Hello,

We sell toys through supermarkets and want a beginner's quadcopter for next season: a ready-to-fly toy with propeller guards and a small tilting camera that sends video to a phone. We expect to sell 100,000 a year. It will be flown by children with their parents, in living rooms and calm gardens, from 0 to 40 °C.

It must fit within 380 x 380 mm in plan and 145 mm in height, and weigh less than 250 g ready to fly. We want nine minutes in the air on a charge. A child must be able to change the battery by hand and must not be able to fit it the wrong way round. It has to charge from any 5 V USB supply through the micro-USB lead that we already pack, within three hours.

Beginners hit walls. A flat wall must not reach a propeller, and a fall of 1 m onto a wooden floor should break nothing. A blocked propeller must stop being driven. The toy has to pass EN 71-1 and EN 62115.

It must be possible to aim the camera anywhere from level to at least 40 degrees down, and it must stay there. At any setting it must clear the floor by 30 mm after landing. From a distance, the pilot must be able to tell front from back at dusk.

We supply our existing 2.4 GHz handset. The craft itself, with battery and camera, may cost us no more than 12 euros.

The maker is a toy factory in a district full of toolmakers, moulders, die casters, press shops, screw makers, turners, platers, foam converters and electronics assemblers, with motor and battery dealers close by.

Regards

The designer's answer:

**What has to be lifted**

I budget 44 g for the shells, 32 for the drives, 25 for the battery, 15 for the guards, 12 for the camera and 30 for the rest: 158 g. With 0.9 mm shell walls I expect it to grow to about 181 g, so I size the hover for 184 g, or 46 g a rotor. The other loads are a bump at walking pace, a scuffed landing at three times the weight on one skid (0.184 x 9.81 x 3 = 5.4 N), a child's 5 N on the lens and a 30 N tug at the battery.

**A small motor and a large propeller**

Twelve euros rules out brushless motors, which need a three-phase controller each. A brushed coreless motor, 8.5 x 20 mm, needs one MOSFET. It gives 1.05 mN m continuously and 1.4 mN m at 34,600 rpm at its peak, which is 5.1 W.

A 66 mm propeller straight on the motor's shaft would save the gears. I calculate that a 152 mm propeller lifts 46 g with 6.4 mN m at 4,050 rpm, or 2.7 W. For the same lift, power rises as the diameter falls: 2.7 x 152 / 66 = 6.2 W, more than the motor has. The large propeller straight on the shaft fails too, because 6.4 mN m is far above 1.4.

So I gear down once, 93 to 13 teeth. At nine tenths efficiency the rotor gets 1.05 x 7.15 x 0.9 = 6.8 mN m continuously and 9.0 at the peak. The hover fits under the first figure by only 6%, on a calculated torque and an estimated mass. The motor's heat in its pod at 40 °C must be measured before release, and a stronger motor chosen if it runs too hot. The peak gives 9.0 / 6.4 = 1.4 times the hover's lift.

**Keeping small gears in mesh**

Teeth of module 0.3 tolerate a centre error of 0.1 mm. If the shells held the motor and the rotor, that distance would depend on two large thin mouldings. Instead one carrier in glass-filled polypropylene holds both, 15.9 mm apart. It takes up no water, so it keeps its size. The motor is pressed between four ribs, which leave gaps for air. Two oiled bronze bushes sit at the ends of a tower and carry a 1.96 mm steel shaft. In flight the wheel's hub takes the lift against the lower bush.

The pinion is nylon and the wheel acetal. Both are moulded, as cutting 400,000 pairs a year would not suit the price. The shaft is cold-headed with a hexagon that turns the propeller; one screw holds the propeller down.

**Guards that the hover can afford**

The rotors stand 116 mm out on diagonal arms, 164 mm apart, which leaves 12 mm between the discs. Full hoops would need wider spacing, which 380 mm still allows, but not the mass. A full 3.5 mm rim weighs 4.7 g against 1.4 g for an arc of 106 degrees, so four hoops add 13 g, before longer arms and more spokes. Continuous torque leaves only 4 x 46 x (6.8 / 6.4 - 1), under 12 g.

An arc on the outer side of each rotor meets a flat wall first in level flight. Its rim reaches 88 mm from the rotor's axis and the blade 76, so a wall stops 12 mm short. Guards and propellers are polypropylene, which bends before it breaks when warm; near 0 °C plain grades turn brittle, so an impact-modified one must be specified.

**A body of two shells**

The shells meet at a flat seam, so each comes from a mould that opens along one line. ABS at 0.9 mm keeps them light. Twelve screws from below join them, and eight of these also clamp the carriers. Motor housings on the upper shell have cooling slots, and the lower shell has vents.

Two identical skids carry the craft on foam pads. Sideways, each leg brings 2.7 N x 69 mm = 186 N mm to the body. A cup 6.5 mm high takes it in its socket, at about 29 N on the edges; the screw only keeps the leg in. The stress in the cup's 0.9 mm wall has still to be worked out.

**A battery that a child can change**

A bare cell on a lead is cheaper, but a child would have to pull on wires. I put an 800 mAh lithium polymer cell in a case that slides in from the tail. A keel stops it going in upside down, and a moulded tongue latches it. Two gilded spring contacts press on plates in its nose with about 3 N each, and push out a battery that has not clicked.

The charger sits in the case's tail, so a spare battery charges outside the craft. It gives 0.4 A, and only while the cell lies between 0 and 45 °C.

**The camera under the nose**

A tilt servo would cost money and mass for something set once a flight. The head turns by hand on two hollow pins. Rubber rings squeezed onto the pins hold the setting, and a lug stops it at level and at 45 degrees down. The video board and sensor are bought.

**Leads and electronics**

The main board lies flat above the battery and carries the controller, gyro, barometer, radio and motor switches. Each arm's motor and lamp leads run through a moulded clip. Motor, lamp and camera plugs differ in series or number of ways, which tells them apart. The lamps are red in front and green behind, in one shape of lens.

The controller holds each motor to 2 A, where a blocked one would take 7 A, and stops all four after 0.3 s of stall. A slide switch under the belly turns on the logic.

**Assembly and service**

Each drive is built on its carrier: bushes, shaft, wheel, then motor, so that the wheel is free to turn as the pinion meets it. Lamps and drives go into the lower shell, then the battery bay's roof, the board and the camera. The plugs go in and the upper shell closes. Guards, collars, propellers, skids and battery follow from outside. Propellers and guards each come off with one screw.

**Check against the brief**

- Plan size: met, 340 x 340 mm over the guards, where 380 x 380 is allowed.
- Height: met, 94 + 36 = 130 mm of 145.
- Mass under 250 g: met on the estimate of 158 to 181 g; to be weighed.
- Nine minutes: missed with the camera. Hovering takes 18.5 W / 3.7 V = 5 A, and four fifths of 0.8 Ah lasts 7.7 minutes. With the camera taken off I expect nine, to be tested. With it on, nine minutes need at least 5 A x 0.15 h / 0.8 = 0.94 Ah, so a larger cell must be chosen once the new mass is known.
- Charging: 0.8 Ah / 0.4 A is two hours, plus the slow end of the charge. I expect about 140 minutes, to be tested. The socket takes the micro-USB lead, and 0.4 A is below the 0.5 A of a standard USB port.
- Battery changed by hand, one way only: met in shape. The keel stops it upside down; tail first, the raised end of its latch meets a crossbar of the bay's roof. Each stands 1.2 mm proud where the bay has 0.3 mm of play, so 0.9 mm blocks it. A hard push the wrong way round and the 30 N tug are to be tested.
- Flat wall: missed when the craft leans far; in level flight there are 12 mm to spare before the rim gives. The rim lies lower than the blades, so the margin shrinks as the craft leans toward the wall, and is gone at about 40 degrees. How far the rim gives in a bump is to be tested.
- Use from 0 to 40 °C and fall of 1 m: to be tested.
- EN 71-1 and EN 62115: missed until cages keep fingers off the propellers; then to be tested.
- Blocked propeller: provided for, to be tested with the firmware.
- Camera range: met, 0 to 45 degrees. Its grip and the 5 N push on the lens are to be tested.
- Camera clearance: met. The pivot is 52.5 mm up and the tilted barrel reaches 17.5 mm below it, leaving 35 mm, or 32 with the 3 mm foam pads pressed flat, where 30 is asked.
- Front and back at dusk: the colours differ, but from how far they can be told apart isn't shown; the distance is to be tested, and brighter lamps chosen if it is too short.
- Handset: the radio works at 2.4 GHz; pairing is to be tested.
- Video to a phone: the bought Wi-Fi module is meant for it; picture and range are to be tried in the craft.
- Twelve euros: not costed. Brushed motors, moulded gears, a hand-set camera, and one mould each for all guards, both skids and all lenses serve it.

Weak spots remain. The climb is gentle, and on a half-full cell I expect only about 1.2 times the weight in lift. A larger cell would lengthen the flight but weaken the climb further. The guards leave the propellers open from above, from below and between the rotors, so fingers and twigs can reach them. Each guard must become a two-part cage above, below and all round its propeller, too close for a child's finger, and deep and stiff enough to keep a wall off at any lean. That needs longer arms and outweighs the 12 g to spare, so a stronger drive has to be worked out with it. Nothing stops an owner fitting a propeller to a shaft of the wrong hand.

The model that follows has none of these changes yet. To do next:

1. Draw the cages and the longer arms, and probe the cages with a child's test finger; release waits for this.
2. Match drive and cell to the heavier craft, then check flight, charging time, size, mass and cost again; release waits for this too.

design.py (build123d, millimetres) builds the pieces and their assembly, and ends with product, the parts list, where each made piece names the folder of its shop programs. Its other words: bodies: what moves as one, the first standing still; joins: how the copies of a body hold; joints: a tree, each at 0 in the pose drawn; after: joints that move first; holds_by: the pair that keeps a setting, or hand, or load; stops: copies that meet at the end of a range; couples: gears, screws, belts and cables; cables: drawn only; order: each copy with the way it comes from, and how far; show: about six seconds of the product at work; comes_out: pulls right out; bends: pressed aside as the other moves; limbs: a latch, tab or flap that bends as part of its piece; yearly: how many are made in a year; spec: the ratings, loads, sizes and flows of such a product; drives: what moves each axis; balances: it walks, flies, swims or balances. Part 1 of 3:

FILE: design.py
"""Toy quadcopter with propeller guards, loop skids and a tilting camera."""

import functools
import math
from collections import namedtuple

from build123d import *


# ---- Layout. The nose points to -y. Heights count from the seam between the shells; u runs out along an arm, v across it.
SEAM_Z = 94  # above the floor
ROTOR_U = 116
ARMS = {"front left": -45, "rear left": 45, "rear right": 135, "front right": 225}
BLADE_ANGLES = (52, 141, 52, 138)
WALL, CASE_WALL = 0.9, 0.9  # of the shells and ribs, and of the small cases
DRAFT = 0.6
PLAY = 0.2  # between mouldings
PRESS = 0.05

# ---- Thread-forming screws and their bosses
SCREW_D, SCREW_HEAD_D, SCREW_HEAD_H = 1.7, 3.2, 1.4
SHORT_SCREW, SHELL_SCREW, BOARD_SCREW = 5, 7, 10
PILOT_D, CLEAR_D, WELL_D, BOSS_D, SEAT_T = 1.35, 2, 3.6, 3.5, 1.2
TUBE_D = WELL_D + 2 * WALL

# ---- Skin of the body: half an arm, from the waist to the pod
POD_R, WAIST = 18.5, 26.5
# u and v on the seam, and u of the point on the ridge that the section runs to
OUTLINE = [(WAIST, WAIST, 0), (36, 20, 10), (48, 16.5, 34), (61, 14.3, 55), (73, 12.9, 71), (85, 12.3, 85), (96, 13.9, 97), (106, 17, 107), (ROTOR_U, POD_R, ROTOR_U)]
# distance from the middle, height there, and how full the section is across and in height
CROWN = [(0, 24, 0.8, 0.45), (20, 23, 0.7, 0.45), (40, 19.5, 0.58, 0.48), (60, 15.2, 0.55, 0.55), (80, 10.8, 0.6, 0.55), (96, 9.5, 0.68, 0.58), (ROTOR_U, 10.3, 0.85, 0.62)]
BELLY = [(0, -24.6, 0.9, 0.65), (20, -24, 0.86, 0.58), (40, -21.5, 0.73, 0.45), (60, -15.8, 0.62, 0.5), (80, -11.8, 0.62, 0.55), (96, -11.2, 0.7, 0.6), (ROTOR_U, -12.3, 0.9, 0.66)]
SEAM_LEAN = 0.06  # draft at the seam
RIB_POINTS = 12

# ---- Rotor drive: 93 : 13, module 0.3
MODULE, PINION_TEETH, WHEEL_TEETH, SHIFT = 0.3, 13, 93, 0.3
BACKLASH, DEDENDUM = 0.09, 1.4  # the mesh runs free with its centres 0.1 off either way
CENTRES = MODULE * (PINION_TEETH + WHEEL_TEETH) / 2
MOTOR_U = ROTOR_U - CENTRES
MOTOR_D, MOTOR_L, MOTOR_SHAFT_D, MOTOR_SHAFT_OUT, MOTOR_FACE_Z = 8.5, 20, 1, 5, -3.6
PINION_H, PINION_PRESS, TOOTH_LEAD = 4.2, 0.04, 0.6  # warm and damp it slips at 7 mN m, five times the motor's peak
PINION_Z = MOTOR_FACE_Z - MOTOR_SHAFT_OUT  # pressed flush with the shaft's end
WHEEL_Z, WHEEL_H, WHEEL_RIM_R, WHEEL_HUB_D, WHEEL_HUB_H, WHEEL_FLOOR, WHEEL_SPOKES = -7.4, 2, 12.4, 4.6, 4, 1, 6
BUSH_D, BUSH_BORE, BUSH_L, BUSH_PROUD, BUSH_PRESS = 4, 2, 2.5, 0.2, 0.04
TOWER_D, TOWER_Z0, TOWER_Z1 = 6, -4.2, 19.1
END_PLAY = 0.3
JOURNAL_D, TAIL_D, TAIL_CHAMFER, HEX_AF, HEX_L = 1.96, 1.8, 0.3, 3, 9
HEX_Z = TOWER_Z1 + BUSH_PROUD
HUB_TOP_Z = TOWER_Z0 - BUSH_PROUD - END_PLAY
PROP_SCREW_D, PROP_PITCH, PROP_SCREW_L, PROP_THREAD_L, PROP_DRILL_D, PROP_DRILL_L = 1.6, 0.35, 10, 5.5, 1.25, 6.8
SOCKET_TOP_Z, CARRIER_T, MOTOR_RIBS = 7, 1.2, 4
EARS = [(96, 8.8), (96, -8.8)]
STAY_ANGLES, STAY_R, STAY_W, FORK_R = (65, -65), 17.1, 3, 15.6

# ---- Upper shell
HOUSING_U, HOUSING_L, HOUSING_W, HOUSING_R, HOUSING_Z0, HOUSING_Z1, HOUSING_DRAFT = 98, 16, 13.6, 2.6, 6, 20.5, 2.5
BLEND_Z, BLEND_ANGLE = 10.9, 25  # at the housing's foot
SLOT_W, SLOT_Z, SLOT_DEEP, SLOT_US = 1.5, 11.5, 1.7, (96.5, 101.5)
BUTTON_U, BUTTON_D, BUTTON_Z, BUTTON_SLOPE = 82, 6.5, 11.3, 7
ROOT_SCREW_U = 44
COLLAR_D, COLLAR_Z0, COLLAR_Z1, COLLAR_T = 19.8, 11, 20.1, 1
COLLAR_GRIP, COLLAR_RIBS = 4, 6
COLLAR_WINDOWS, COLLAR_WINDOW_R, COLLAR_WINDOW_W, COLLAR_WINDOW_ARC = 5, 6.8, 2.6, 32

# ---- Lower shell
SEAT_Z = -25  # the faces that take skids and camera
VENT_U, VENT_PITCH, VENTS, VENT_W, VENT_V, VENT_SPLAY, VENT_Z = 72.4, 3.6, 4, 2.2, 10.9, 0.45, -1.6
SOCKET_U, SOCKET_L, SOCKET_W, SOCKET_DRAFT, FLANGE_T = 62.5, 18, 10, 3, 1.2
SKID_SCREW_U, SOCKET_DEEP = 57.6, 6.7
LENS_U, LENS_L, LENS_W, LENS_Z, LENS_FLANGE_Z, LENS_T = 85.5, 22, 6.4, -11, -9.3, 1.2
LENS_PIN_V, LAMP_D, LAMP_L, LAMP_Z = 4.7, 3, 4.2, LENS_FLANGE_Z + LENS_T
LENS_PINS = [(LENS_U, LENS_PIN_V), (LENS_U, -LENS_PIN_V)]
CHIN_W, CHIN_Y0, CHIN_Y1, CHIN_Z = 24, -26, 3, -15
CAMERA_EAR_X, CAMERA_EAR_Y, CAMERA_EAR_D, CHIN_LUG_D = 12.6, -23.3, 5.8, 4.4  # beside the camera's drum
CAMERA_TAIL_SCREWS = [(8, -3), (-8, -3)]
CAMERA_SCREWS = [*CAMERA_TAIL_SCREWS, (CAMERA_EAR_X, CAMERA_EAR_Y), (-CAMERA_EAR_X, CAMERA_EAR_Y)]
CAMERA_PINS, DOWEL_D, SPRUE_Y, SPRUE_ROOM = [(7, -11), (-7, -11)], 2, -8, 5
LEAD_HOLE_Y, LEAD_HOLE_L, LEAD_HOLE_W = -21.5, 10.5, 5.2  # passes the camera's plug
CLIP_U, CLIP_W, CLIP_Z, CLIP_GAP, CLIP_FLOOR = 72.4, 5.4, -1, 1.8, -4.2  # holds the leads clear of the screws
TAB_PLACES, TAB_H = (1.5, 4.7), 1.5  # along the outline's rows

# ---- Propeller, from the top of its hub
PROP_Z, PROP_R, PROP_HUB_D, PROP_HUB_H, PROP_SEAT = 36, 76, 8, 15.4, 1.6
# radius, y of the leading and the trailing edge, their heights, thickness
BLADE_ROOT = [(0, 3.3, -3.3, -1, -2.8, 1.6), (7, 3.9, -5.6, -0.9, -3.8, 1.5), (14, 4.4, -12, -0.8, -6.3, 1.2), (22, 4.8, -19.5, -0.7, -9.2, 1)]
BLADE = [BLADE_ROOT[-1], (40, 5.1, -15, -0.7, -7.3, 0.9), (58, 5.1, -10.4, -0.9, -5.4, 0.85), (77, 4.8, -5.6, -1.2, -3.7, 0.8)]
BLADE_EDGE = 0.7  # blunt, so that the melt fills it
BLADE_CAMBER, TIP_L, TIP_W = 0.04, 6, 6.8

# ---- Guard, about the rotor's axis
GUARD_R, GUARD_Z, GUARD_HALF, GUARD_CORNER, GUARD_D, SPOKE_D = 86.3, 19.5, 53, 5, 3.5, 3.2
SPOKE_R, SPOKE_Z, SPOKE_RISE = 17, 5, 23
GUSSET, GUSSET_T = [(7, 2.6), (4, 4), (2, 6.6), (0.4, 11)], 2.6  # where the middle spoke flows into the rim: distance from it, and width
SADDLE_R, SADDLE_HALF, SADDLE_GAP, SADDLE_FOOT = 11.2, 59.5, 0.15, 0.3
WEB_R, WEB_W, TONGUE_Z = 20.6, 3.8, -2.5
GUARD_SCREW_R, GUARD_SEAT_Z, GUARD_FLOOR = 15.3, 5, 1
GUARD_PEG_R, GUARD_PEG_ANGLES, GUARD_PEG_D, GUARD_PEG_Z = 13.5, (40, -40), 2.4, 5

# ---- Skid, from the floor. A leg's rows: height, x of its open side, depth, y of its middle, width
PAD_T, PAD_L, PAD_W, PAD_R, PAD_Y = 3, 16, 7.6, 3, 46.8
RUNNER_X, RUNNER_DEEP, RUNNER_W, RUNNER_Z, KNEE_R = 50.6, 6.8, 6.2, 6.2, 4
LEG_Y = 52.6
LEG = [(RUNNER_Z + KNEE_R, RUNNER_X, RUNNER_DEEP, LEG_Y, RUNNER_W), (24, 50.5, 6.5, 52.5, 6.2), (39, 49.2, 6.5, 51.8, 6.4), (54, 46.5, 7.2, 50, 6.9), (SEAM_Z + SEAT_Z, 42.4, 8.4, 46.7, 8)]
SKID_R, SKID_WALL, RUNNER_RIBS, RUNNER_RIB_PITCH = 2.5, 1.1, 3, 26

# ---- Battery module and its bay
CELL_W, CELL_L, CELL_T, CELL_HEAD, CELL_Y, TAPE_T = 30, 42, 8, 4.5, -12.5, 0.2
CELL_PLAY, CELL_HEADROOM = 0.5, 1.8  # round the pouch; over it 0.8 to swell and 1 for the latch
LATCH_W, LATCH_T, LATCH_ROOT_Y, LATCH_PAD_L, LATCH_CATCH_Y, LATCH_TIP_Y = 20, 1.7, 19, 10, 32.4, 45
LATCH_BITE, LATCH_LAND, LATCH_SWING, RAMP_ANGLE = 0.9, 0.4, 5.5, 30
LATCH_HINGE_Y = LATCH_ROOT_Y + 0.5
PACK_W, PACK_Y0, PACK_Y1, PACK_Z0, TRAY_T, PACK_CHAMFER = 33.4, -17, 42.4, -20.5, 1, 0.7
PACK_H = TRAY_T + TAPE_T + CELL_T + CELL_HEADROOM + LATCH_T
PACK_Z1 = PACK_Z0 + PACK_H
BULKHEAD_Y = CELL_Y + CELL_L + CELL_PLAY + CASE_WALL / 2  # between cell and charger
GRIP_Y, GRIP_PITCH, GRIP_RIBS, GRIP_W, GRIP_H = 40, 4, 4, 24, 0.6  # under the tail, with vents between them
ROOF_T, ROOF_BAR, CATCH_W, CATCH_H = 1, 2.5, 2.6, 3.2
CATCH_FOOT_X, CATCH_FOOT_W = 13.5, 3  # on the battery's lid, beside the latch
KEEL_X, KEEL_H = 12.5, 1.2  # keeps the battery from going in upside down
USB_W, USB_L, USB_H = 7.5, 5, 2.5  # micro-B socket
CHARGER_W, CHARGER_L, CHARGER_T, CHARGER_R, CHARGER_Z = 30.8, 10, 0.8, 1, 1.8
CHARGER_Y = PACK_Y1 - TRAY_T - 0.2 - CHARGER_L / 2
CHARGER_PADS = {"plus": (13.8, -3.5), "minus": (-13.8, -3.5), "thermistor": (-11.2, -3.5)}
CHARGE_LAMP_X, CHARGE_LAMP_W, CHARGE_LAMP_H = -8.5, 4, 1.8  # the window of its red and green lamps
BAY_GAP, SILL_Y, SCOOP_Y, SCOOP_W, RUNNER_RAMP_Y, RAIL_Z = 0.3, 22, 16.5, 27, 18.5, -18
RAIL_X = PACK_W / 2 + BAY_GAP
ROOF_Z = PACK_Z1 + BAY_GAP
RAMP = math.tan(math.radians(RAMP_ANGLE))
CONTACT_X, CONTACT_Y, CONTACT_Z, CONTACT_W, CONTACT_T, CONTACT_R = 7, -21.1, -22.6, 6, 0.3, 0.9
CONTACT_FOOT, CONTACT_LEAN, CONTACT_TIP, CONTACT_TIP_ANGLE, CONTACT_PRELOAD = 0.4, 16, 1.5, 30, 11  # the battery closes the hairpin by 1.9 mm, with 3 N
CONTACT_TAIL_W, CONTACT_TAIL_L, CONTACT_HOLE = 1.5, 1.8, 1.6
CONTACT_TAIL_X = (CONTACT_W - CONTACT_TAIL_W) / 2
BACKING_T, BACKING_H, BACKING_FLANGE, CHEEK_Y = 1.7, 7, 1.5, -11  # the roof's wall behind the contacts
PLATE_W, PLATE_H, PLATE_T, PLATE_R, PLATE_WINDOW, PLATE_HOLE, PLATE_HOLE_Z = 10, 10.5, 0.2, 0.5, 8, 1.2, 8.8
PLATE_Y = PACK_Y0 + TRAY_T + PLAY  # the plates' faces, pushed back on their rests

# ---- Plugs and sockets, as sold; "ends" is what a housing is longer than its row of pins
Series = namedtuple("Series", "pitch ends width height floor offset pin post hole top")
PH = Series(pitch=2, ends=3.9, width=4.5, height=6, floor=1.5, offset=-0.55, pin=0.5, post=3.4, hole=0.75, top=8)  # JST PH
MINI = Series(pitch=1.25, ends=3, width=3.2, height=4.2, floor=1.2, offset=0.45, pin=0.3, post=2.3, hole=0.5, top=5.7)  # Molex PicoBlade
MOTOR_PLUG, LAMP_PLUG, CAMERA_PLUG = (PH, 2), (MINI, 2), (MINI, 4)

# ---- Main board
BOARD_W, BOARD_Y0, BOARD_Y1, BOARD_R, BOARD_T, BOARD_HOLE = 51, -23, 21, 3, 0.8, 2.2
BOARD_SCREWS = [(x, y) for x in (21, -21) for y in (17, -17)]
BOARD_DOWELS, DOWEL_PLAY, POST_D, POST_GRIP = [(15.7, -18), (-15.7, 18)], 0.1, 3.8, 1.5
BOARD_TOP = ROOF_Z + ROOF_T + 1 + PH.post
BOARD_Z = BOARD_TOP - BOARD_T
ARM_SIDES = [(1, -1), (1, 1), (-1, 1), (-1, -1)]
MOTOR_SOCKETS, LAMP_SOCKETS = ([(right * 16, rear * y, right * 90) for right, rear in ARM_SIDES] for y in (9, 2.75))  # x, y, angle
CAMERA_SOCKET = (0, -18, 0)
SWITCH_X, SWITCH_PIN_HOLE, SWITCH_LEG_HOLE = 22.3, 0.9, 1.5
KNOB_L, KNOB_W, KNOB_Z, KNOB_GAP, KNOB_OVERRUN, KNOB_GROOVE = 4.6, 2.2, -25, 0.2, 0.6, 0.4
FIN_L, FIN_T, FIN_LAND_Z, FIN_FORK_Y, FIN_FORK_L, FIN_FORK_H = 21, 1, -20, 9.8, 5, 4  # guide the knob
BAROMETER, FOAM_W, FOAM_T, FOAM_R = (8, 14.5), 7, 3, 1
AERIAL, AERIAL_HOLE = (-11.5, 18.8), 0.8

# ---- Slide switch, as sold
SLIDE_SWITCH_L = 8.6  # body length along the travel
SLIDE_SWITCH_W = 4.4  # body width
SLIDE_SWITCH_H = 4.5  # body height, along the lever
SLIDE_SWITCH_TURN = 0  # 0: lever up from the board, 90: lever level with the board
SLIDE_SWITCH_MID = 2.25  # height of the body's middle above the board
SLIDE_SWITCH_LEVER = 4  # how far the lever stands out
SLIDE_SWITCH_LEVER_X = 2  # lever size along the travel
SLIDE_SWITCH_LEVER_Y = 1.5  # lever size across
SLIDE_SWITCH_TRAVEL = 2  # travel from one position to the next
SLIDE_SWITCH_WAYS = 2  # positions
SLIDE_SWITCH_PINS = [[-2, 0], [0, 0], [2, 0]]  # pins' places on the board, x and y
SLIDE_SWITCH_PEGS = [-4.1, 4.1]  # x of the frame's solder legs, if it has them
SLIDE_SWITCH_PIN = 0.6  # pin width
KNOB_H = BOARD_Z - SLIDE_SWITCH_H - KNOB_GAP - KNOB_Z
FIN_H = KNOB_H + KNOB_Z - FIN_LAND_Z - KNOB_GAP

# ---- Camera, from its pivot
PIVOT_Y, PIVOT_Z, TILT = -43, -41.5, 45
HEAD_W, HEAD_H, HEAD_FRONT, HEAD_BACK, HEAD_FRONT_R, HEAD_BACK_R = 27, 18, 9.5, 8, 3, 6
CHEEK_D, CHEEK_X, BARREL_D, BARREL_END, BEZEL_D, BEZEL_SEEN, BEZEL_RIM = 16, 15.75, 17.4, 16, 15, 14.2, 1.2
BARREL_BLEND = [(0, 2), (0.7, 0.7), (2.4, 0)]  # from the head's face, and how much wider than the barrel at each side
HEAD_SCREWS = [(10, 4), (-10, -4)]
BEZEL_FLAT = 0.3  # on its rim, behind the barrel's lip: room for the gate's stub
SENSOR_W, SENSOR_Z, SENSOR_H, OPTIC_D, OPTIC_H = 8, 6.5, 3, 6.5, 3.2
SENSOR_GAP, SENSOR_FOAM_ROOM = 0.4, 2  # from the sensor's back to the fork's shoulders, and to its floor
LUG_W, LUG_T, RIBBON_W, RIBBON_Z = 13.2, 2, 7, -2.1
RING_BORE, RING_CORD, RING_SEAT, RING_SQUEEZE = 5, 1.5, 1.7, 0.18
ARM_X, ARM_T, ARM_D, ARM_TAIL_H = 16, 2, 17, 10
CAP_D, CAP_T, CAP_PLUG_D, CAP_PIN_D, CAP_PIN_X = 16, 4.2, 7, 5.2, 12.4
CAP_BORE_D = CAP_PLUG_D + 0.05  # room for the solvent
YOKE_W, YOKE_FRONT, YOKE_REAR, YOKE_Z0, YOKE_LID_Z, YOKE_WALL = 19, 10.6, 26, -8.8, 10, 1.15
YOKE_TOP = YOKE_LID_Z + YOKE_WALL
DRUM_Y, BASE_W, BASE_REAR, BASE_H, BASE_SHIFT, BASE_BEVEL, BASE_RIM = 13.3, 26, 45, 2.6, 1.4, 45, 2.6
BASE_TOP = SEAT_Z - PIVOT_Z
YOKE_SCREWS = [(5.8, 16.2), (-5.8, 16.2)]
WIFI_W, WIFI_H, WIFI_T, WIFI_Y = 16, 23, 1, 23.4
WIFI_SOCKET = Pos(0, -(WIFI_T + MINI.width) / 2 - MINI.offset, WIFI_H - 1 - MINI.height)
LUG_L = YOKE_LID_Z / math.sin(math.radians(TILT)) - LUG_T / 2 / math.tan(math.radians(TILT))


# ---------------------------------------------------------------- shared features


def level(z):
    return Plane.XY.offset(z)


def polar(r, angle, u=0):
    return u + r * math.cos(math.radians(angle)), r * math.sin(math.radians(angle))


def peg(d, root, tip, mode=Mode.ADD, draft=DRAFT):
    """A boss, pin or cored hole along z at each location: d across at its tip, wider toward its root."""
    length = abs(tip - root)
    radii = (d / 2 + length * math.tan(math.radians(draft)), d / 2)
    with Locations(Location((0, 0, (root + tip) / 2), (0, 0, 25))):
        if draft:
            Cone(*(radii if root < tip else radii[::-1]), length, mode=mode)
        else:
            Cylinder(d / 2, length, mode=mode)


def rib(length, width, root, tip, mode=Mode.ADD, draft=DRAFT):
    """A rib or slot along z at each location: length by width at its tip, wider toward its root."""
    grow = 2 * abs(tip - root) * math.tan(math.radians(draft))
    ends = [Wire.make_rect(length + more, width + more, level(z)) for z, more in ((root, grow), (tip, 0))]
    add(Solid.make_loft(ends, ruled=True), mode=mode)


def bore(d, z0, z1):
    peg(d, z0, z1, Mode.SUBTRACT, 0)


def lead_in(d, z, way, size=0.3):
    """The chamfer at the mouth z of a bore that runs on in the way +1 or -1."""
    peg(d - 0.1, z, z + way * (size + 0.05), Mode.SUBTRACT, 45)


# ---------------------------------------------------------------- skin of the body

SEAM_LINE = Edge.make_spline(OUTLINE, [(8, -8, 0.5), (10, 0, 9)], parameters=list(range(len(OUTLINE))), scale=False).geom_adaptor()


def between(rows, x):
    """The columns of a table at x, on a smooth curve that runs level at both ends."""
    if x >= rows[-1][0]:
        return rows[-1][1:]
    k = max(i for i, row in enumerate(rows) if row[0] <= x)
    a, b = rows[k], rows[k + 1]
    step = b[0] - a[0]
    t = (x - a[0]) / step

    def slope(i, c):
        return 0 if i in (0, len(rows) - 1) else step * (rows[i + 1][c] - rows[i - 1][c]) / (rows[i + 1][0] - rows[i - 1][0])

    return [(1 - t) ** 2 * ((1 + 2 * t) * a[c] + t * slope(k, c)) + t * t * ((3 - 2 * t) * b[c] + (t - 1) * slope(k + 1, c)) for c in range(1, len(a))]


def skin_point(rows, s, t):
    """On the section at row s of the outline: t runs from the ridge (0) to the seam (1)."""
    u, v, ridge = Vector(SEAM_LINE.Value(s))
    _, wide, tall = between(rows, ridge)
    out = 3 * (1 - t) ** 2 * t * wide + 3 * (1 - t) * t * t * (1 - SEAM_LEAN * tall) + t**3
    high = (1 - t) ** 3 + 3 * (1 - t) ** 2 * t + 3 * (1 - t) * t * t * tall
    x, y = ridge + out * (u - ridge), out * v
    return Vector(x, y, high * between(rows, math.hypot(x, y))[0])


def skin_section(side, s, depth):
    """One section of the upper (1) or lower (-1) skin, set in by depth."""
    rows, last, step, points = CROWN if side > 0 else BELLY, len(OUTLINE) - 1, 0.001, []
    for k in range(RIB_POINTS + 1):
        t = k / RIB_POINTS
        down = skin_point(rows, s, min(t + step, 1)) - skin_point(rows, s, max(t - step, 0))
        along = skin_point(rows, min(s + step, last), t) - skin_point(rows, max(s - step, 0), t)
        x, y, z = skin_point(rows, s, t) + down.cross(along).normalized() * side * depth
        if s == 0:
            x = y = (x + y) / 2 * (k > 0)
        points.append((ROTOR_U if s == last else x, y * (k > 0), z * (k < RIB_POINTS)))
    return Edge.make_spline(points, parameters=list(range(RIB_POINTS + 1)))


@functools.cache
def skin(side, depth=0):
    """One arm's quarter of the body above (1) or below (-1) the seam: a lofted flank, its mirror image and the revolved end of the pod."""
    sections = [skin_section(side, k / 3, depth) for k in range(3 * len(OUTLINE) - 2)]
    flank = Shell.make_loft([Wire([section]) for section in sections]).face()
    pod = Face.revolve(sections[-1], 180, Axis((ROTOR_U, 0, 0), (0, 0, -1)))
    waist = Wire.make_polygon([sections[0] @ 1, (0, 0, 0), sections[0] @ 0], close=False)
    mitre = Face(Wire([sections[0], *waist.edges()]))
    faces = [flank, flank.mirror(Plane.XZ), pod, mitre, mitre.mirror(Plane.XZ)]
    seam = Wire([edge for face in faces for edge in face.edges() if edge.length > 1 and abs((edge @ 0.5).Z) < 0.001])
    return Solid(Shell([*faces, Face(seam)])).fix()


def four_arms(quarter):
    """The quarter on all four arms, sewn together along the mitres."""
    faces = [face for face in quarter.faces() if not all(abs(p.X - abs(p.Y)) < 0.001 for p in face.vertices())]
    return Solid(Shell([face.rotate(Axis.Z, angle) for angle in ARMS.values() for face in faces]))


def seam_place(s, inset):
    """On the seam at row s, set in by inset, with x pointing out through the wall."""
    u, v, _ = Vector(SEAM_LINE.Value(s))
    du, dv, _ = Vector(SEAM_LINE.DN(s, 1))
    return Pos(u, v) * Rot(0, 0, math.degrees(math.atan2(du, -dv))) * Pos(-inset, 0)


# ---------------------------------------------------------------- upper shell


def motor_housing(inset):
    with BuildPart() as housing:
        with BuildSketch(level(HOUSING_Z0)):
            with Locations((HOUSING_U, 0)):
                RectangleRounded(HOUSING_L - 2 * inset, HOUSING_W - 2 * inset, HOUSING_R - inset)
        extrude(amount=HOUSING_Z1 - HOUSING_Z0 - inset, taper=HOUSING_DRAFT)
        if not inset:
            fillet(housing.edges().group_by(Axis.Z)[-1], 1.1)
    return housing.part


def housing_blend():
    grow = (BLEND_Z - HOUSING_Z0) * (math.tan(math.radians(BLEND_ANGLE)) - math.tan(math.radians(HOUSING_DRAFT))) - 0.1
    with BuildPart() as blend:
        with BuildSketch(level(HOUSING_Z0)):
            with Locations((HOUSING_U, 0)):
                RectangleRounded(HOUSING_L + 2 * grow, HOUSING_W + 2 * grow, HOUSING_R + grow)
        extrude(amount=BLEND_Z - HOUSING_Z0, taper=BLEND_ANGLE)
    return blend.part


@functools.cache
def upper_openings():
    """All that is open to the outside on one arm of the upper shell."""
    with BuildPart() as cut:
        with Locations((ROTOR_U, 0)):
            peg(TOWER_D + 3 * PLAY, COLLAR_Z0, SOCKET_TOP_Z + 1)
        with Locations((ROTOR_U + GUARD_SCREW_R, 0)):  # seat of the guard's boss
            peg(TUBE_D + PLAY, COLLAR_Z0, GUARD_SEAT_Z)
            peg(PILOT_D, GUARD_SEAT_Z, 0, draft=0)
        with Locations(*[polar(GUARD_PEG_R, angle, ROTOR_U) for angle in GUARD_PEG_ANGLES]):
            peg(GUARD_PEG_D + PLAY, COLLAR_Z0, GUARD_PEG_Z)
        with Locations(*[(u, side * HOUSING_W / 2) for u in SLOT_US for side in (1, -1)]):  # cooling slots
            rib(SLOT_W, 2 * SLOT_DEEP + 0.6, HOUSING_Z1 + 1, SLOT_Z)
        with Locations((HOUSING_U - HOUSING_L / 2, 0)):
            rib(2 * SLOT_DEEP + 0.6, SLOT_W, HOUSING_Z1 + 1, SLOT_Z)
    return cut.part


@functools.cache
def upper_outside():
    with BuildPart() as outside:
        add([skin(1), motor_housing(0) + housing_blend()])
        with Locations(Location((BUTTON_U, 0, BUTTON_Z), (0, BUTTON_SLOPE, 0))):
            peg(BUTTON_D, -1.9, 0, draft=BUTTON_SLOPE + 3)
        add(upper_openings(), mode=Mode.SUBTRACT)
    return outside.part


@functools.cache
def upper_room():
    """The hollow of the upper shell, with its bosses left standing."""
    with BuildPart() as bosses:
        with Locations(*EARS):
            peg(BOSS_D, 10, 0)
            bore(PILOT_D, 0, 5.5)
        with Locations((ROOT_SCREW_U, 0)):
            peg(BOSS_D, 20, 0)
            peg(PILOT_D - 0.2, 0, 13, Mode.SUBTRACT, 0.5)
        with Locations((ROTOR_U + GUARD_SCREW_R, 0)):
            peg(TUBE_D + PLAY + 2 * WALL, COLLAR_Z0, GUARD_SEAT_Z - WALL)
            peg(BOSS_D, GUARD_SEAT_Z, 0)
        with Locations(*[polar(FORK_R - 1.5, angle, ROTOR_U) for angle in STAY_ANGLES]):  # bear on the carrier's stays
            peg(1.8, 10, 0)
        with Locations(*LENS_PINS):
            peg(2.1, 10, 0)
        with Locations((MOTOR_U + MOTOR_D / 2 - 0.4, 0)):  # keeps the motor down, and its pinion in mesh
            rib(3, WALL, HOUSING_Z1, MOTOR_FACE_Z + MOTOR_L + 0.3)
    with BuildPart() as room:
        add([skin(1, WALL), motor_housing(WALL)])
        add(bosses.part, mode=Mode.SUBTRACT)
    return room.part


@functools.cache
def upper_proud():
    """Pins that stand out past the seam and hold the lens down."""
    with BuildPart() as pins:
        with Locations(*LENS_PINS):
            peg(1.6, 0, LENS_FLANGE_Z + LENS_T)
    return pins.part


def make_upper_shell():
    with BuildPart() as quarter:
        add(upper_outside())
        add(upper_room(), mode=Mode.SUBTRACT)
        add(upper_proud())
    return four_arms(quarter.part)


# ---------------------------------------------------------------- lower shell


def skid_socket(inset):
    root = -9
    grow = (root - SEAT_Z) * math.tan(math.radians(SOCKET_DRAFT)) - inset
    with BuildPart() as socket:
        with BuildSketch(level(root)):
            with Locations((SOCKET_U, 0)):
                SlotOverall(SOCKET_L + 2 * grow, SOCKET_W + 2 * grow)
        extrude(amount=SEAT_Z - root + (SOCKET_DEEP + inset if inset else 0), taper=SOCKET_DRAFT)
    return socket.part


def chin(inset):
    """The flat seat for the camera."""
    with BuildPart() as seat:
        with BuildSketch(level(CHIN_Z)):
            with Locations((0, (CHIN_Y0 + CHIN_Y1) / 2)):
                RectangleRounded(CHIN_W + 2 - 2 * inset, CHIN_Y1 - CHIN_Y0 + 2 - 2 * inset, 6 - inset)
        extrude(amount=SEAT_Z - CHIN_Z + inset, taper=6)
        if not inset:  # lugs for the front screws
            with BuildSketch(level(SEAT_Z)):
                with Locations((0, CAMERA_EAR_Y)):
                    SlotCenterToCenter(2 * CAMERA_EAR_X, CHIN_LUG_D)
            extrude(amount=CHIN_Z - SEAT_Z - 1, taper=-2)
    return seat.part


def vent():
    with BuildPart() as slot:
        with BuildSketch(Plane.XZ.offset(-VENT_W / 2)) as arch:
            with BuildLine():
                shoulder = VENT_Z - VENT_W / 2
                Polyline((VENT_W / 2, shoulder), (VENT_W / 2 + 0.1, -12), (-VENT_W / 2 - 0.1, -12), (-VENT_W / 2, shoulder))
                ThreePointArc((-VENT_W / 2, shoulder), (0, VENT_Z), (VENT_W / 2, shoulder))
            make_face()
        extrude(amount=-4)
        revolve(arch.sketch.split(Plane.YZ), Axis((0, VENT_W / 2, 0), (0, 0, -1)), 180)
    return slot.part


def skid_recess():
    """Takes the plug of a skid's leg. A boss reaches down into the plug for its screw."""
    with BuildPart() as recess:
        with BuildSketch(level(SEAT_Z)):
            with Locations((SOCKET_U, 0)):
                SlotOverall(SOCKET_L - 2 * WALL, SOCKET_W - 2 * WALL)
        extrude(amount=SOCKET_DEEP, taper=DRAFT)
        with Locations((SKID_SCREW_U, 0)):
            peg(BOSS_D, SEAT_Z + SOCKET_DEEP, SEAT_Z + FLANGE_T, Mode.SUBTRACT)
            peg(PILOT_D - 0.05, SEAT_Z + FLANGE_T, SEAT_Z + SOCKET_DEEP + WALL, draft=0.5)
    return recess.part


@functools.cache
def arm_openings():
    """All that is open to the outside on one arm of the lower shell."""
    with BuildPart() as arm:
        with Locations(*[Location((VENT_U - k * VENT_PITCH, side * (VENT_V + k * VENT_SPLAY)), (0, 0, 90 - 90 * side)) for k in range(VENTS) for side in (1, -1)]):
            add(vent())
        for places, seat in ((EARS, -CARRIER_T), ([(ROOT_SCREW_U, 0)], 0)):
            with Locations(*places):
                peg(WELL_D, SEAT_Z, seat - SEAT_T)
                peg(CLEAR_D, seat - SEAT_T, seat, draft=0)
        add(skid_recess())
        with BuildSketch(level(LENS_FLANGE_Z)):
            with Locations((LENS_U, 0)):
                Ellipse(LENS_L / 2 + PLAY / 2, LENS_W / 2 + PLAY / 2)
        extrude(amount=-4)
    return arm.part


@functools.cache
def belly_openings():
    """The battery's mouth, and the holes for the camera and the switch."""
    with BuildPart() as belly:
        with Locations((0, SILL_Y + 12)):
            rib(2 * RAIL_X, 24, SEAT_Z - 1, ROOF_Z + LATCH_BITE + 2 * PLAY)
        with Locations((0, SILL_Y)):  # the sill is cut back between the runners, so that they meet the battery first
            rib(SCOOP_W, 2 * (SILL_Y - SCOOP_Y), SEAT_Z - 1, PACK_Z0)
        with Locations((0, LEAD_HOLE_Y)):
            rib(LEAD_HOLE_L, LEAD_HOLE_W, SEAT_Z - 1, SEAT_Z + WALL)
        with Locations(*CAMERA_SCREWS):
            peg(PILOT_D, SEAT_Z, PACK_Z0 - PLAY, draft=0)
        with Locations(*CAMERA_PINS):
            peg(DOWEL_D + DOWEL_PLAY, SEAT_Z, SEAT_Z + WALL, draft=0)
        with Locations((SWITCH_X, 0)):
            rib(KNOB_W + 0.8, KNOB_L + SLIDE_SWITCH_TRAVEL + 2 * KNOB_OVERRUN, SEAT_Z, -15)
    return belly.part


def tab_places(inset):
    places = [seam_place(s, inset) for s in TAB_PLACES]
    mirrored = [Location((p.position.X, -p.position.Y, 0), (0, 0, -p.orientation.Z)) for p in places]
    stays = [Pos(ROTOR_U, 0) * Rot(0, 0, angle) * Pos(POD_R - inset, 0) for angle in STAY_ANGLES]
    return [*places, *mirrored, *stays]


@functools.cache
def lower_outside():
    with BuildPart() as quarter:
        add([skin(-1), skid_socket(0)])
        add(arm_openings(), mode=Mode.SUBTRACT)
    with BuildPart() as outside:
        add([four_arms(quarter.part), chin(0)])
        add(belly_openings(), mode=Mode.SUBTRACT)
    return outside.part


@functools.cache
def lower_room():
    """The hollow of the lower shell, with its tubes, rails and ribs left standing."""
    with BuildPart() as arm:
        with Locations(*EARS):
            peg(TUBE_D, -12, -CARRIER_T)
        with Locations((ROOT_SCREW_U, 0)):
            peg(TUBE_D, SEAT_Z, 0)
        with Locations(*[Pos(ROTOR_U, 0) * Rot(0, 0, angle) * Pos(FORK_R + 1.6, 0) for angle in STAY_ANGLES]):  # ledges for the carrier
            rib(3.6, STAY_W / 2, -10, -CARRIER_T)
        with Locations(*tab_places(WALL + 0.4)):
            rib(2.2, WALL, -14, 0)
        with Locations((CLIP_U, 0)):
            rib(WALL, CLIP_W, -14, CLIP_Z)
            rib(2 * WALL, CLIP_GAP, CLIP_Z, CLIP_FLOOR, Mode.SUBTRACT)
        with BuildSketch(level(LENS_FLANGE_Z)):  # flat rim for the lens
            with Locations((LENS_U, 0)):
                Ellipse(LENS_L / 2 + 1.1, LENS_W / 2 + 1.1)
        extrude(amount=-4)
    with BuildPart() as quarter:
        add([skin(-1, WALL), skid_socket(WALL)])
        add(arm.part, mode=Mode.SUBTRACT)
    with BuildPart() as bay:
        sill = SILL_Y - 0.3
        with Locations(*[(side * (RAIL_X - 2.2), (PACK_Y0 - 0.5 + sill) / 2) for side in (1, -1)]):  # runners
            rib(WALL, sill - PACK_Y0 + 0.5, SEAT_Z, PACK_Z0)
        with BuildSketch(Plane.YZ):  # their ramps
            Polygon((RUNNER_RAMP_Y, PACK_Z0), (SILL_Y, PACK_Z0 - RAMP * (SILL_Y - RUNNER_RAMP_Y)), (SILL_Y, PACK_Z0), align=None)
        extrude(amount=RAIL_X, both=True, mode=Mode.SUBTRACT)
        for side in (1, -1):
            with Locations((side * (RAIL_X + WALL / 2 + 0.15), (PACK_Y0 - 0.5 + sill) / 2)):  # side rails
                rib(WALL, sill - PACK_Y0 + 0.5, SEAT_Z, RAIL_Z)
            with Locations((side * (RAIL_X - 0.6), PACK_Y0 - WALL / 2 - 0.15)):  # end stops
                rib(5.5, WALL, SEAT_Z, RAIL_Z + 2)
        with Locations(*BOARD_SCREWS):
            peg(POST_D, SEAT_Z, ROOF_Z)
            peg(PILOT_D - 0.05, ROOF_Z, BOARD_TOP - BOARD_SCREW - 3, Mode.SUBTRACT, 0.5)
        with Locations(*CAMERA_TAIL_SCREWS):
            peg(BOSS_D, SEAT_Z, PACK_Z0 - PLAY)
        with Locations((SWITCH_X, FIN_FORK_Y), (SWITCH_X, -FIN_FORK_Y)):  # forks in which the knob slides
            fork_top = FIN_LAND_Z + FIN_FORK_H
            rib(FIN_T + 0.6 + 2 * WALL + 0.2, FIN_FORK_L, SEAT_Z, fork_top)
            rib(FIN_T + 0.6, FIN_FORK_L + 0.4, fork_top, FIN_LAND_Z, Mode.SUBTRACT)
            rib(FIN_T + 0.6, FIN_FORK_L + 0.4, fork_top, fork_top - 0.8, Mode.SUBTRACT, 30)
    with BuildPart() as room:
        add([four_arms(quarter.part), chin(WALL)])
        add(bay.part, mode=Mode.SUBTRACT)
    return room.part


@functools.cache
def lower_proud():
    """Tabs that stand past the seam and locate the upper shell."""
    with BuildPart() as tabs:
        with Locations(*[Rot(0, 0, angle) * place for angle in ARMS.values() for place in tab_places(WALL + 0.85)]):
            rib(1.1, WALL - 0.1, 0, TAB_H)
    return tabs.part


def make_lower_shell():
    with BuildPart() as shell:
        add(lower_outside())
        add(lower_room(), mode=Mode.SUBTRACT)
        add(lower_proud())
    return shell.part


def lens_dome(inset):
    """A half spindle under its axis, drawn up to the flange."""
    a, b = LENS_L / 2 - inset, LENS_W / 2 - inset
    with BuildPart() as dome:
        with BuildSketch():
            Ellipse(a, b)
            split(bisect_by=Plane.XZ)
        revolve(axis=Axis.X, revolution_arc=180)
        with BuildSketch():
            Ellipse(a, b)
        extrude(amount=LENS_FLANGE_Z + LENS_T - LENS_Z)
    return dome.part


def make_lens():
    top = LENS_FLANGE_Z + LENS_T - LENS_Z
    with BuildPart() as lens:
        add(lens_dome(0))
        with BuildSketch(level(top)):
            Ellipse(LENS_L / 2 + 0.8, LENS_W / 2 + 0.8)
            SlotOverall(2 * LENS_PIN_V + 2, 3, rotation=90)
        extrude(amount=-LENS_T)
        with BuildPart(mode=Mode.SUBTRACT):
            add(lens_dome(LENS_T))
            with Locations((LAMP_D * 0.65, 0), (-LAMP_D * 0.65, 0)):  # jaws for the lamp
                rib(1.8, LENS_W, -LENS_W / 2, top, Mode.SUBTRACT)
        bore(LAMP_D + 0.1, LAMP_Z - LENS_Z - LAMP_L, top)
        lead_in(LAMP_D + 0.1, top, -1, 0.15)
    return lens.part


# ---------------------------------------------------------------- rotor drive


def gear_outline(teeth, shift):
    """Involute teeth of 20 degrees, one of them on +x."""
    pressure, pitch = math.radians(20), MODULE * teeth / 2
    base, root, tip = pitch * math.cos(pressure), pitch - MODULE * (DEDENDUM - shift), pitch + MODULE * (1 + shift)

    def half(r):
        roll = math.acos(min(base / r, 1))
        thick = MODULE * (math.pi / 2 + 2 * shift * math.tan(pressure)) - BACKLASH / 2
        return math.degrees(thick / (2 * pitch) + math.tan(pressure) - pressure - math.tan(roll) + roll)

    radii, edges = (root, (root + tip) / 2, tip), []
    for k in range(teeth):
        at = 360 * k / teeth
        rise, fall = [polar(r, at - half(r)) for r in radii], [polar(r, at + half(r)) for r in radii[::-1]]
        edges += [Edge.make_three_point_arc(*rise), Edge.make_line(rise[-1], fall[0]), Edge.make_three_point_arc(*fall)]
        edges.append(Edge.make_line(fall[-1], polar(root, at + 360 / teeth - half(root))))
    return Face(Wire(edges))


def make_pinion():
    """Its teeth are chamfered at the lower end, which finds the wheel as the motor goes in."""
    tip_d = MODULE * (PINION_TEETH + 2 + 2 * SHIFT)
    with BuildPart() as pinion:
        extrude(gear_outline(PINION_TEETH, SHIFT), PINION_H, dir=(0, 0, 1))
        peg(tip_d - 2 * TOOTH_LEAD, PINION_H, 0, Mode.INTERSECT, 45)
        bore(MOTOR_SHAFT_D - PINION_PRESS, 0, PINION_H)
        lead_in(MOTOR_SHAFT_D, PINION_H, -1, 0.2)
    return pinion.part


def make_wheel():
    """The shaft is pressed in from above until its tip stands on the floor of the hub, which sets the end play."""
    hub_top = HUB_TOP_Z - WHEEL_Z
    with BuildPart() as wheel:
        extrude(gear_outline(WHEEL_TEETH, -SHIFT), WHEEL_H, dir=(0, 0, 1))
        bore(2 * WHEEL_RIM_R, 0, WHEEL_H)
        with PolarLocations(WHEEL_RIM_R / 2 + 0.6, WHEEL_SPOKES):
            rib(WHEEL_RIM_R - 0.4, 1.5, 0, 1.2)
        peg(WHEEL_HUB_D, 0, hub_top)
        peg(WHEEL_HUB_D, 0, hub_top - WHEEL_HUB_H - WHEEL_FLOOR)
        bore(TAIL_D - PRESS, hub_top - WHEEL_HUB_H, hub_top)
        lead_in(TAIL_D - PRESS, hub_top, -1)
    return wheel.part


def make_rotor_shaft():
    """From the underside of its head. The tail is knurled for the wheel."""
    step = HUB_TOP_Z - HEX_Z
    with BuildPart() as shaft:
        with BuildSketch():
            RegularPolygon(HEX_AF / 2, 6, major_radius=False)
        extrude(amount=HEX_L)
        peg(JOURNAL_D, 0, step, draft=0)
        peg(TAIL_D, step, step - WHEEL_HUB_H, draft=0)
        chamfer(shaft.edges().group_by(Axis.Z)[0], TAIL_CHAMFER)
        bore(PROP_SCREW_D, HEX_L - PROP_THREAD_L, HEX_L)
        bore(PROP_DRILL_D, HEX_L - PROP_DRILL_L, HEX_L)
    return shaft.part


def make_carrier():
    """About the rotor's axis: bush tower, motor socket, two ears and two forked stays."""
    ears = [(u - ROTOR_U, v) for u, v in EARS]
    with BuildPart() as carrier:
        with BuildSketch(level(-CARRIER_T)):
            with Locations(*ears):
                Circle(TUBE_D / 2)
            for u, v in ears:
                with Locations(((u - CENTRES) / 2, v / 2)):
                    Rectangle(math.hypot(u + CENTRES, v), BOSS_D + 0.5, rotation=math.degrees(math.atan2(v, u + CENTRES)))
            with Locations((-CENTRES / 2, 0)):
                Rectangle(CENTRES, 4)
            for angle in STAY_ANGLES:
                with Locations(Rot(0, 0, angle)):
                    Rectangle(STAY_R, STAY_W, align=(Align.MIN, Align.CENTER))
                    with Locations((FORK_R + 0.3, 0)):
                        Rectangle(3, WALL + PLAY, align=(Align.MIN, Align.CENTER), mode=Mode.SUBTRACT)
        extrude(amount=CARRIER_T)
        peg(TOWER_D, 0, TOWER_Z1 - COLLAR_GRIP)
        peg(TOWER_D, TOWER_Z1 - COLLAR_GRIP, TOWER_Z1, draft=0)  # seat of the collar
        peg(TOWER_D, 0, TOWER_Z0)
        chamfer(carrier.edges().group_by(Axis.Z)[-1], 0.3)
        with Locations((-CENTRES / 2 + 1, 0)):
            rib(CENTRES - 6, WALL, 0, SOCKET_TOP_Z)
        with Locations((-CENTRES, 0)):
            peg(MOTOR_D + 1.9, 0, SOCKET_TOP_Z)
            peg(MOTOR_D + 2, 0, MOTOR_FACE_Z - 0.8)
            peg(MOTOR_D + PLAY, SOCKET_TOP_Z, MOTOR_FACE_Z, Mode.SUBTRACT)
            with PolarLocations(MOTOR_D / 2 + 0.2, MOTOR_RIBS, 180 / MOTOR_RIBS):  # they grip the can and leave gaps for air
                rib(0.6, 0.8, MOTOR_FACE_Z, SOCKET_TOP_Z - 0.5, draft=0)
            bore(MOTOR_D - 2 * PRESS, MOTOR_FACE_Z, SOCKET_TOP_Z)
            lead_in(MOTOR_D, SOCKET_TOP_Z - 0.5, -1, 0.15)
            bore(5.4, MOTOR_FACE_Z - 1, MOTOR_FACE_Z)  # passes the pinion
        with Locations(*ears):
            bore(CLEAR_D, -CARRIER_T, 0)
        peg(BUSH_BORE + 1, TOWER_Z0, TOWER_Z1, Mode.SUBTRACT)
        for end, way in ((TOWER_Z0, 1), (TOWER_Z1, -1)):
            bore(BUSH_D - BUSH_PRESS, end, end + way * (BUSH_L - BUSH_PROUD))
            lead_in(BUSH_D, end, way, 0.2)
    return carrier.part


def make_collar():
    top = COLLAR_Z1 - COLLAR_Z0
    with BuildPart() as collar:
        peg(COLLAR_D, 0, top)
        chamfer(collar.edges().group_by(Axis.Z)[-1], 0.5)
        peg(COLLAR_D - 2 * WALL - 0.05, 0, top - COLLAR_T, Mode.SUBTRACT)
        peg(TOWER_D + 0.3 + 2 * WALL, top - COLLAR_T, top - COLLAR_T - COLLAR_GRIP)
        bore(TOWER_D + 0.3, 0, top - COLLAR_T)
        with PolarLocations(TOWER_D / 2 + 0.1, COLLAR_RIBS):  # they crush on the tower
            rib(0.5, 0.8, top - COLLAR_T, top - COLLAR_T - COLLAR_GRIP + 0.3, draft=0)
        bore(TOWER_D - 2 * PRESS, 0, top - COLLAR_T)
        lead_in(TOWER_D, top - COLLAR_T - COLLAR_GRIP + 0.3, 1, 0.12)
        bore(BUSH_D + 0.6, 0, top)
        with BuildSketch(level(top - COLLAR_T)):
            for k in range(COLLAR_WINDOWS):
                with BuildLine(mode=Mode.PRIVATE):
                    arc = CenterArc((0, 0), COLLAR_WINDOW_R, k * 360 / COLLAR_WINDOWS - COLLAR_WINDOW_ARC / 2, COLLAR_WINDOW_ARC)
                SlotArc(arc, COLLAR_WINDOW_W)
        extrude(amount=COLLAR_T, mode=Mode.SUBTRACT)
    return collar.part


def blade_section(row, hand):
    """A cambered plate with a round nose."""
    r, lead_y, trail_y, lead_z, trail_z, thick = row
    middle_y, middle_z = (lead_y + trail_y) / 2, (lead_z + trail_z) / 2 + BLADE_CAMBER * (lead_y - trail_y)
    faces = [[(r, hand * y, z + side * t / 2) for y, z, t in ((lead_y, lead_z, BLADE_EDGE), (middle_y, middle_z, thick), (trail_y, trail_z, BLADE_EDGE))] for side in (1, -1)]
    nose = (r, hand * (lead_y + 0.4 * BLADE_EDGE), lead_z)
    return Wire([Edge.make_three_point_arc(*faces[0]), Edge.make_line(faces[0][2], faces[1][2]), Edge.make_three_point_arc(*faces[1][::-1]), Edge.make_three_point_arc(faces[1][0], nose, faces[0][0])])


def propeller_well():
    with BuildPart() as well:
        peg(WELL_D, 0, -PROP_SEAT)
        peg(PROP_SCREW_D + PLAY, -PROP_SEAT, HEX_Z + HEX_L - PROP_Z, draft=0)
    return well.part


def propeller(hand):
    """From the top of its hub; hand 1 lifts when it turns anticlockwise, seen from above."""
    with BuildPart() as blade:
        add([Solid.make_loft([blade_section(row, hand) for row in rows]) for rows in (BLADE_ROOT, BLADE)])
        with BuildSketch(level(2)):  # rounds the tip
            with Locations((PROP_R - TIP_L, -hand * 0.9)):
                Rectangle(2 * TIP_L, 4 * TIP_W, align=(Align.MIN, Align.CENTER))
                Ellipse(TIP_L, TIP_W, mode=Mode.SUBTRACT)
        extrude(amount=-10, mode=Mode.SUBTRACT)
    with BuildPart() as prop:
        peg(PROP_HUB_D, -3.5, 0, draft=0)
        fillet(prop.edges().group_by(Axis.Z)[-1], 0.6)
        peg(PROP_HUB_D - 24 * math.tan(math.radians(DRAFT)), -3.5, -PROP_HUB_H)
        add([blade.part, blade.part.rotate(Axis.Z, 180)])
        add(propeller_well(), mode=Mode.SUBTRACT)
        with BuildSketch(level(-PROP_HUB_H)):
            RegularPolygon(HEX_AF / 2 + 0.09, 6, major_radius=False)
        extrude(amount=HEX_Z + HEX_L - PROP_Z + PROP_HUB_H, taper=0.5, mode=Mode.SUBTRACT)
        lead_in(HEX_AF + 0.1, -PROP_HUB_H, 1, 0.6)
    return prop.part

def make_propeller_ccw():
    return propeller(1)


def make_propeller_cw():
    return propeller(-1)


# ---------------------------------------------------------------- guard


def pod_dome(grow, arc=360, foot=0):
    """The upper half of a pod about its own axis, grown by so much, and drawn down to foot."""
    section = skin_section(1, len(OUTLINE) - 1, -grow).translate((-ROTOR_U, 0, 0)).rotate(Axis.Z, -90 - arc / 2)
    top, rim = section @ 0, section @ 1
    skirt = Wire.make_polygon([rim, (rim.X, rim.Y, foot - 5), (0, 0, foot - 5), top], close=False)
    with BuildPart() as dome:
        revolve(Face(Wire([section, *skirt.edges()])), Axis.Z, arc)
        split(bisect_by=level(foot))
    return dome.part


def rod(path, d):
    start = path % 0
    return Solid.sweep(Face(Wire.make_circle(d / 2, Plane(path @ 0, x_dir=Vector(0, 0, 1) - start * start.Z, z_dir=start))), path)


def spoke_arc(end):
    """From the pod, which it leaves nearly level, up to end, where it rises at SPOKE_RISE."""
    out = Vector(end.X, end.Y).normalized()
    rise = out * math.cos(math.radians(SPOKE_RISE)) + Vector(0, 0, math.sin(math.radians(SPOKE_RISE)))
    return Edge.make_tangent_arc(end, -rise, out * SPOKE_R + Vector(0, 0, SPOKE_Z))


def guard_hoop():
    """The middle line of both outer spokes and the rim: five arcs that run into each other."""
    apex = Vector(*polar(math.hypot(GUARD_R, GUARD_CORNER), GUARD_HALF), GUARD_Z)
    rim_end = Vector(*polar(GUARD_R, GUARD_HALF - math.degrees(math.atan2(GUARD_CORNER, GUARD_R))), GUARD_Z)
    spoke = spoke_arc(apex + spoke_arc(apex) % 0 * GUARD_CORNER)
    corner = Edge.make_tangent_arc(rim_end, apex - rim_end, spoke @ 0)
    rim = Edge.make_three_point_arc(rim_end, (GUARD_R, 0, GUARD_Z), (rim_end.X, -rim_end.Y, GUARD_Z))
    return Wire([spoke, corner, rim, corner.mirror(Plane.XZ), spoke.mirror(Plane.XZ)])


def spoke_gusset():
    spoke = spoke_arc(Vector(GUARD_R, 0, GUARD_Z))
    with BuildPart() as gusset:
        for distance, width in GUSSET:
            at = distance / spoke.length
            with BuildSketch(Plane(spoke @ at, x_dir=(0, 1, 0), z_dir=spoke % at)):
                Ellipse(width / 2 + 0.05, GUSSET_T / 2)
        loft()
    return gusset.part


def guard_well():
    with BuildPart() as well:
        with Locations((GUARD_SCREW_R, 0)):
            peg(WELL_D, 12, GUARD_SEAT_Z + GUARD_FLOOR)
            peg(CLEAR_D, GUARD_SEAT_Z + GUARD_FLOOR, GUARD_SEAT_Z, draft=0)
    return well.part


def make_guard():
    with BuildPart() as guard:
        add(pod_dome(SADDLE_GAP + WALL, 2 * SADDLE_HALF, SADDLE_FOOT))
        for angle in (GUARD_HALF, 0, -GUARD_HALF):  # a web under each spoke
            with Locations(Rot(0, 0, angle) * Pos(WEB_R - 2, 0)):
                rib(4, WEB_W, SADDLE_FOOT if angle else TONGUE_Z, SPOKE_Z + 0.4)
        add([rod(guard_hoop(), GUARD_D), rod(spoke_arc(Vector(GUARD_R, 0, GUARD_Z)), SPOKE_D)])
        add(spoke_gusset())
        add(pod_dome(SADDLE_GAP, 2 * SADDLE_HALF + 20, TONGUE_Z - 1), mode=Mode.SUBTRACT)
        peg(2 * SADDLE_R, 12, 8, Mode.SUBTRACT)
        with BuildPart():  # the screw's boss and two pegs, under the saddle
            with Locations((GUARD_SCREW_R, 0)):
                peg(TUBE_D, 12, GUARD_SEAT_Z)
            with Locations(*[polar(GUARD_PEG_R, angle) for angle in GUARD_PEG_ANGLES]):
                peg(GUARD_PEG_D, 12, GUARD_PEG_Z)
            add(pod_dome(SADDLE_GAP + WALL / 2, 2 * SADDLE_HALF), mode=Mode.INTERSECT)
        add(guard_well(), mode=Mode.SUBTRACT)
    return guard.part


# ---------------------------------------------------------------- skid


def channel(x, deep, y, width, z, inset):
    """A level D section, flat toward -x; set in by inset it is the hollow, which runs out past the flat."""
    lean = math.tan(math.radians(2))
    x0, x1, half = x - 2 * inset, x + deep - inset, width / 2 - inset
    corners = [(x0, y - half - (x - x0) * lean, z), (x1, y - half + (x1 - x) * lean, z), (x1, y + half - (x1 - x) * lean, z), (x0, y + half + (x - x0) * lean, z)]
    face = Face(Wire.make_polygon(corners))
    return face.fillet_2d(SKID_R - inset, face.vertices().group_by(Axis.X)[-1])


def skid_loop(inset):
    """Two legs, two knees and the runner."""
    sections = [channel(x, deep, y, width, z, inset) for z, x, deep, y, width in LEG]
    knee_axis = Axis((0, LEG_Y - KNEE_R, RUNNER_Z + KNEE_R), (-1, 0, 0))
    with BuildPart() as half:
        loft(sections)
        revolve(sections[0], knee_axis, 90)
        extrude(sections[0].rotate(knee_axis, 90), LEG_Y - KNEE_R, dir=(0, -1, 0))
        mirror(about=Plane.XZ)
        if inset:
            split(bisect_by=Plane((LEG[-1][1], 0, LEG[-1][0] - inset / 2), z_dir=(0.03, 0, 1)), keep=Keep.BOTTOM)
    return half.part


def skid_plug():
    """A cup on top of each leg. Its wall takes the leg's moment into the socket, and the screw through its floor only keeps it in."""
    length, width, height = SOCKET_L - 2 * WALL - PLAY, SOCKET_W - 2 * WALL - PLAY, SOCKET_DEEP - PLAY
    with BuildPart() as plug:
        with BuildSketch():
            SlotOverall(length, width)
        extrude(amount=height, taper=DRAFT)
        chamfer(plug.edges().group_by(Axis.Z)[-1], 0.3)
        with BuildSketch(level(height)):
            SlotOverall(length - 2 * CASE_WALL, width - 2 * CASE_WALL)
        extrude(amount=FLANGE_T - height, taper=DRAFT, mode=Mode.SUBTRACT)
        with Locations((SKID_SCREW_U - SOCKET_U, 0)):
            bore(CLEAR_D, 0, FLANGE_T)
    return plug.part


def make_skid():
    with BuildPart() as skid:
        with Locations(*[Plane.YZ * Pos(y, (PAD_T + RUNNER_Z) / 2) for y in (PAD_Y, -PAD_Y)]):  # flat soles for the pads
            rib(PAD_L - 0.6, RUNNER_Z - PAD_T - 0.1, RUNNER_X, RUNNER_X + RUNNER_DEEP - 0.15, draft=0.5)
        fillet(skid.edges().group_by(Axis.X)[-1].filter_by(Axis.Z), SKID_R)
        add(skid_loop(0))
        with BuildPart(mode=Mode.SUBTRACT):
            add(skid_loop(SKID_WALL))
            with Locations(Plane.YZ * Pos(0, RUNNER_Z)):
                with GridLocations(RUNNER_RIB_PITCH, 1, RUNNER_RIBS, 1):
                    rib(SKID_WALL, RUNNER_W, RUNNER_X + RUNNER_DEEP, RUNNER_X + 0.5, Mode.SUBTRACT)
            for z, x, deep, y, width in LEG[1:3]:
                with Locations(Plane.YZ * Pos(y, z), Plane.YZ * Pos(-y, z)):
                    rib(width + 1, SKID_WALL, x + deep, x + 0.5, Mode.SUBTRACT)
        with Locations(*[Rot(0, 0, angle) * Pos(SOCKET_U, 0, LEG[-1][0]) for angle in (45, -45)]):
            add(skid_plug())
    return skid.part


def make_foot_pad():
    with BuildPart() as pad:
        with BuildSketch():
            RectangleRounded(PAD_W, PAD_L, PAD_R)
        extrude(amount=PAD_T)
    return pad.part


# ---------------------------------------------------------------- battery module and bay


def pack_plan(inset):
    with BuildSketch() as plan:
        with Locations((0, (PACK_Y0 + PACK_Y1) / 2)):
            RectangleRounded(PACK_W - 2 * inset, PACK_Y1 - PACK_Y0 - 2 * inset, 1.8 - inset)
    return plan.sketch


def tray_room():
    """From the tray's underside: the cell lies before the bulkhead, the charger in a vented room behind it."""
    rim, tongue, swing = PACK_H - CASE_WALL, PACK_H - LATCH_T, math.tan(math.radians(LATCH_SWING))
    with BuildPart() as room:
        extrude(level(rim) * pack_plan(TRAY_T), TRAY_T - rim, taper=DRAFT)
        with Locations(*[(side * CONTACT_X + edge * (PLATE_W / 2 + 0.7), PACK_Y0 + TRAY_T + 0.6) for side in (1, -1) for edge in (1, -1)]):  # guides of the plates
            rib(WALL, 1.6, 0, TRAY_T + PLATE_HOLE_Z - 1.2, Mode.SUBTRACT)
        with Locations(*[(side * CONTACT_X, PLATE_Y + PLATE_T + WALL / 2 + 0.08) for side in (1, -1)]):  # their back rests
            rib(PLATE_W + 0.8, WALL, 0, TRAY_T + PLATE_HOLE_Z - 0.9, Mode.SUBTRACT)
        with Locations(*[(side * CONTACT_X, PACK_Y0 + TRAY_T / 2) for side in (1, -1)]):  # windows for the contacts
            rib(PLATE_WINDOW, TRAY_T + 0.6, rim, TRAY_T + 0.5)
        with Locations((0, BULKHEAD_Y)):  # takes the push of the charging plug, and stops the latch clear of the pouch
            rib(PACK_W, WALL, 0, tongue - swing * (BULKHEAD_Y + WALL / 2 - LATCH_HINGE_Y), Mode.SUBTRACT)
        with Locations(*[(side * (PACK_W / 2 - TRAY_T), CHARGER_Y) for side in (1, -1)]):  # ledges for the charger
            rib(2.4, CHARGER_L + 1, 0, CHARGER_Z, Mode.SUBTRACT)
        with Locations(*[(0, GRIP_Y - k * GRIP_PITCH) for k in (0.5, 1.5)]):  # vents
            rib(GRIP_W, 1.4, TRAY_T, 0)
        with Locations((0, PACK_Y1 - TRAY_T / 2)):  # room for the latch to swing
            rib(LATCH_W + 2, TRAY_T + 0.6, rim, tongue - 3)
    return room.part


def tail_windows():
    """For the charging plug and the charge lamps."""
    board_top = CHARGER_Z + CHARGER_T
    with BuildPart() as windows:
        with Locations((0, PACK_Y1, board_top + USB_H / 2)):
            Box(USB_W + 2 * PLAY, 2 * TRAY_T + 0.4, USB_H + 2 * PLAY)
        with Locations((CHARGE_LAMP_X, PACK_Y1, board_top + CHARGE_LAMP_H / 2)):
            Box(CHARGE_LAMP_W, 2 * TRAY_T + 0.4, CHARGE_LAMP_H)
    return windows.part


def make_battery_tray():
    with BuildPart() as tray:
        extrude(level(PACK_H - CASE_WALL) * pack_plan(0), CASE_WALL - PACK_H, taper=DRAFT)
        chamfer(tray.edges().group_by(Axis.Z)[0], PACK_CHAMFER)
        with Locations((KEEL_X, (PACK_Y0 + SCOOP_Y) / 2)):
            rib(CASE_WALL, SCOOP_Y - PACK_Y0 - 3, 0, -KEEL_H)
        with Locations(*[(0, GRIP_Y - k * GRIP_PITCH) for k in range(GRIP_RIBS)]):
            rib(GRIP_W, WALL, 0, -GRIP_H, draft=15)
        add([tray_room(), *tail_windows().solids()], mode=Mode.SUBTRACT)
    return tray.part
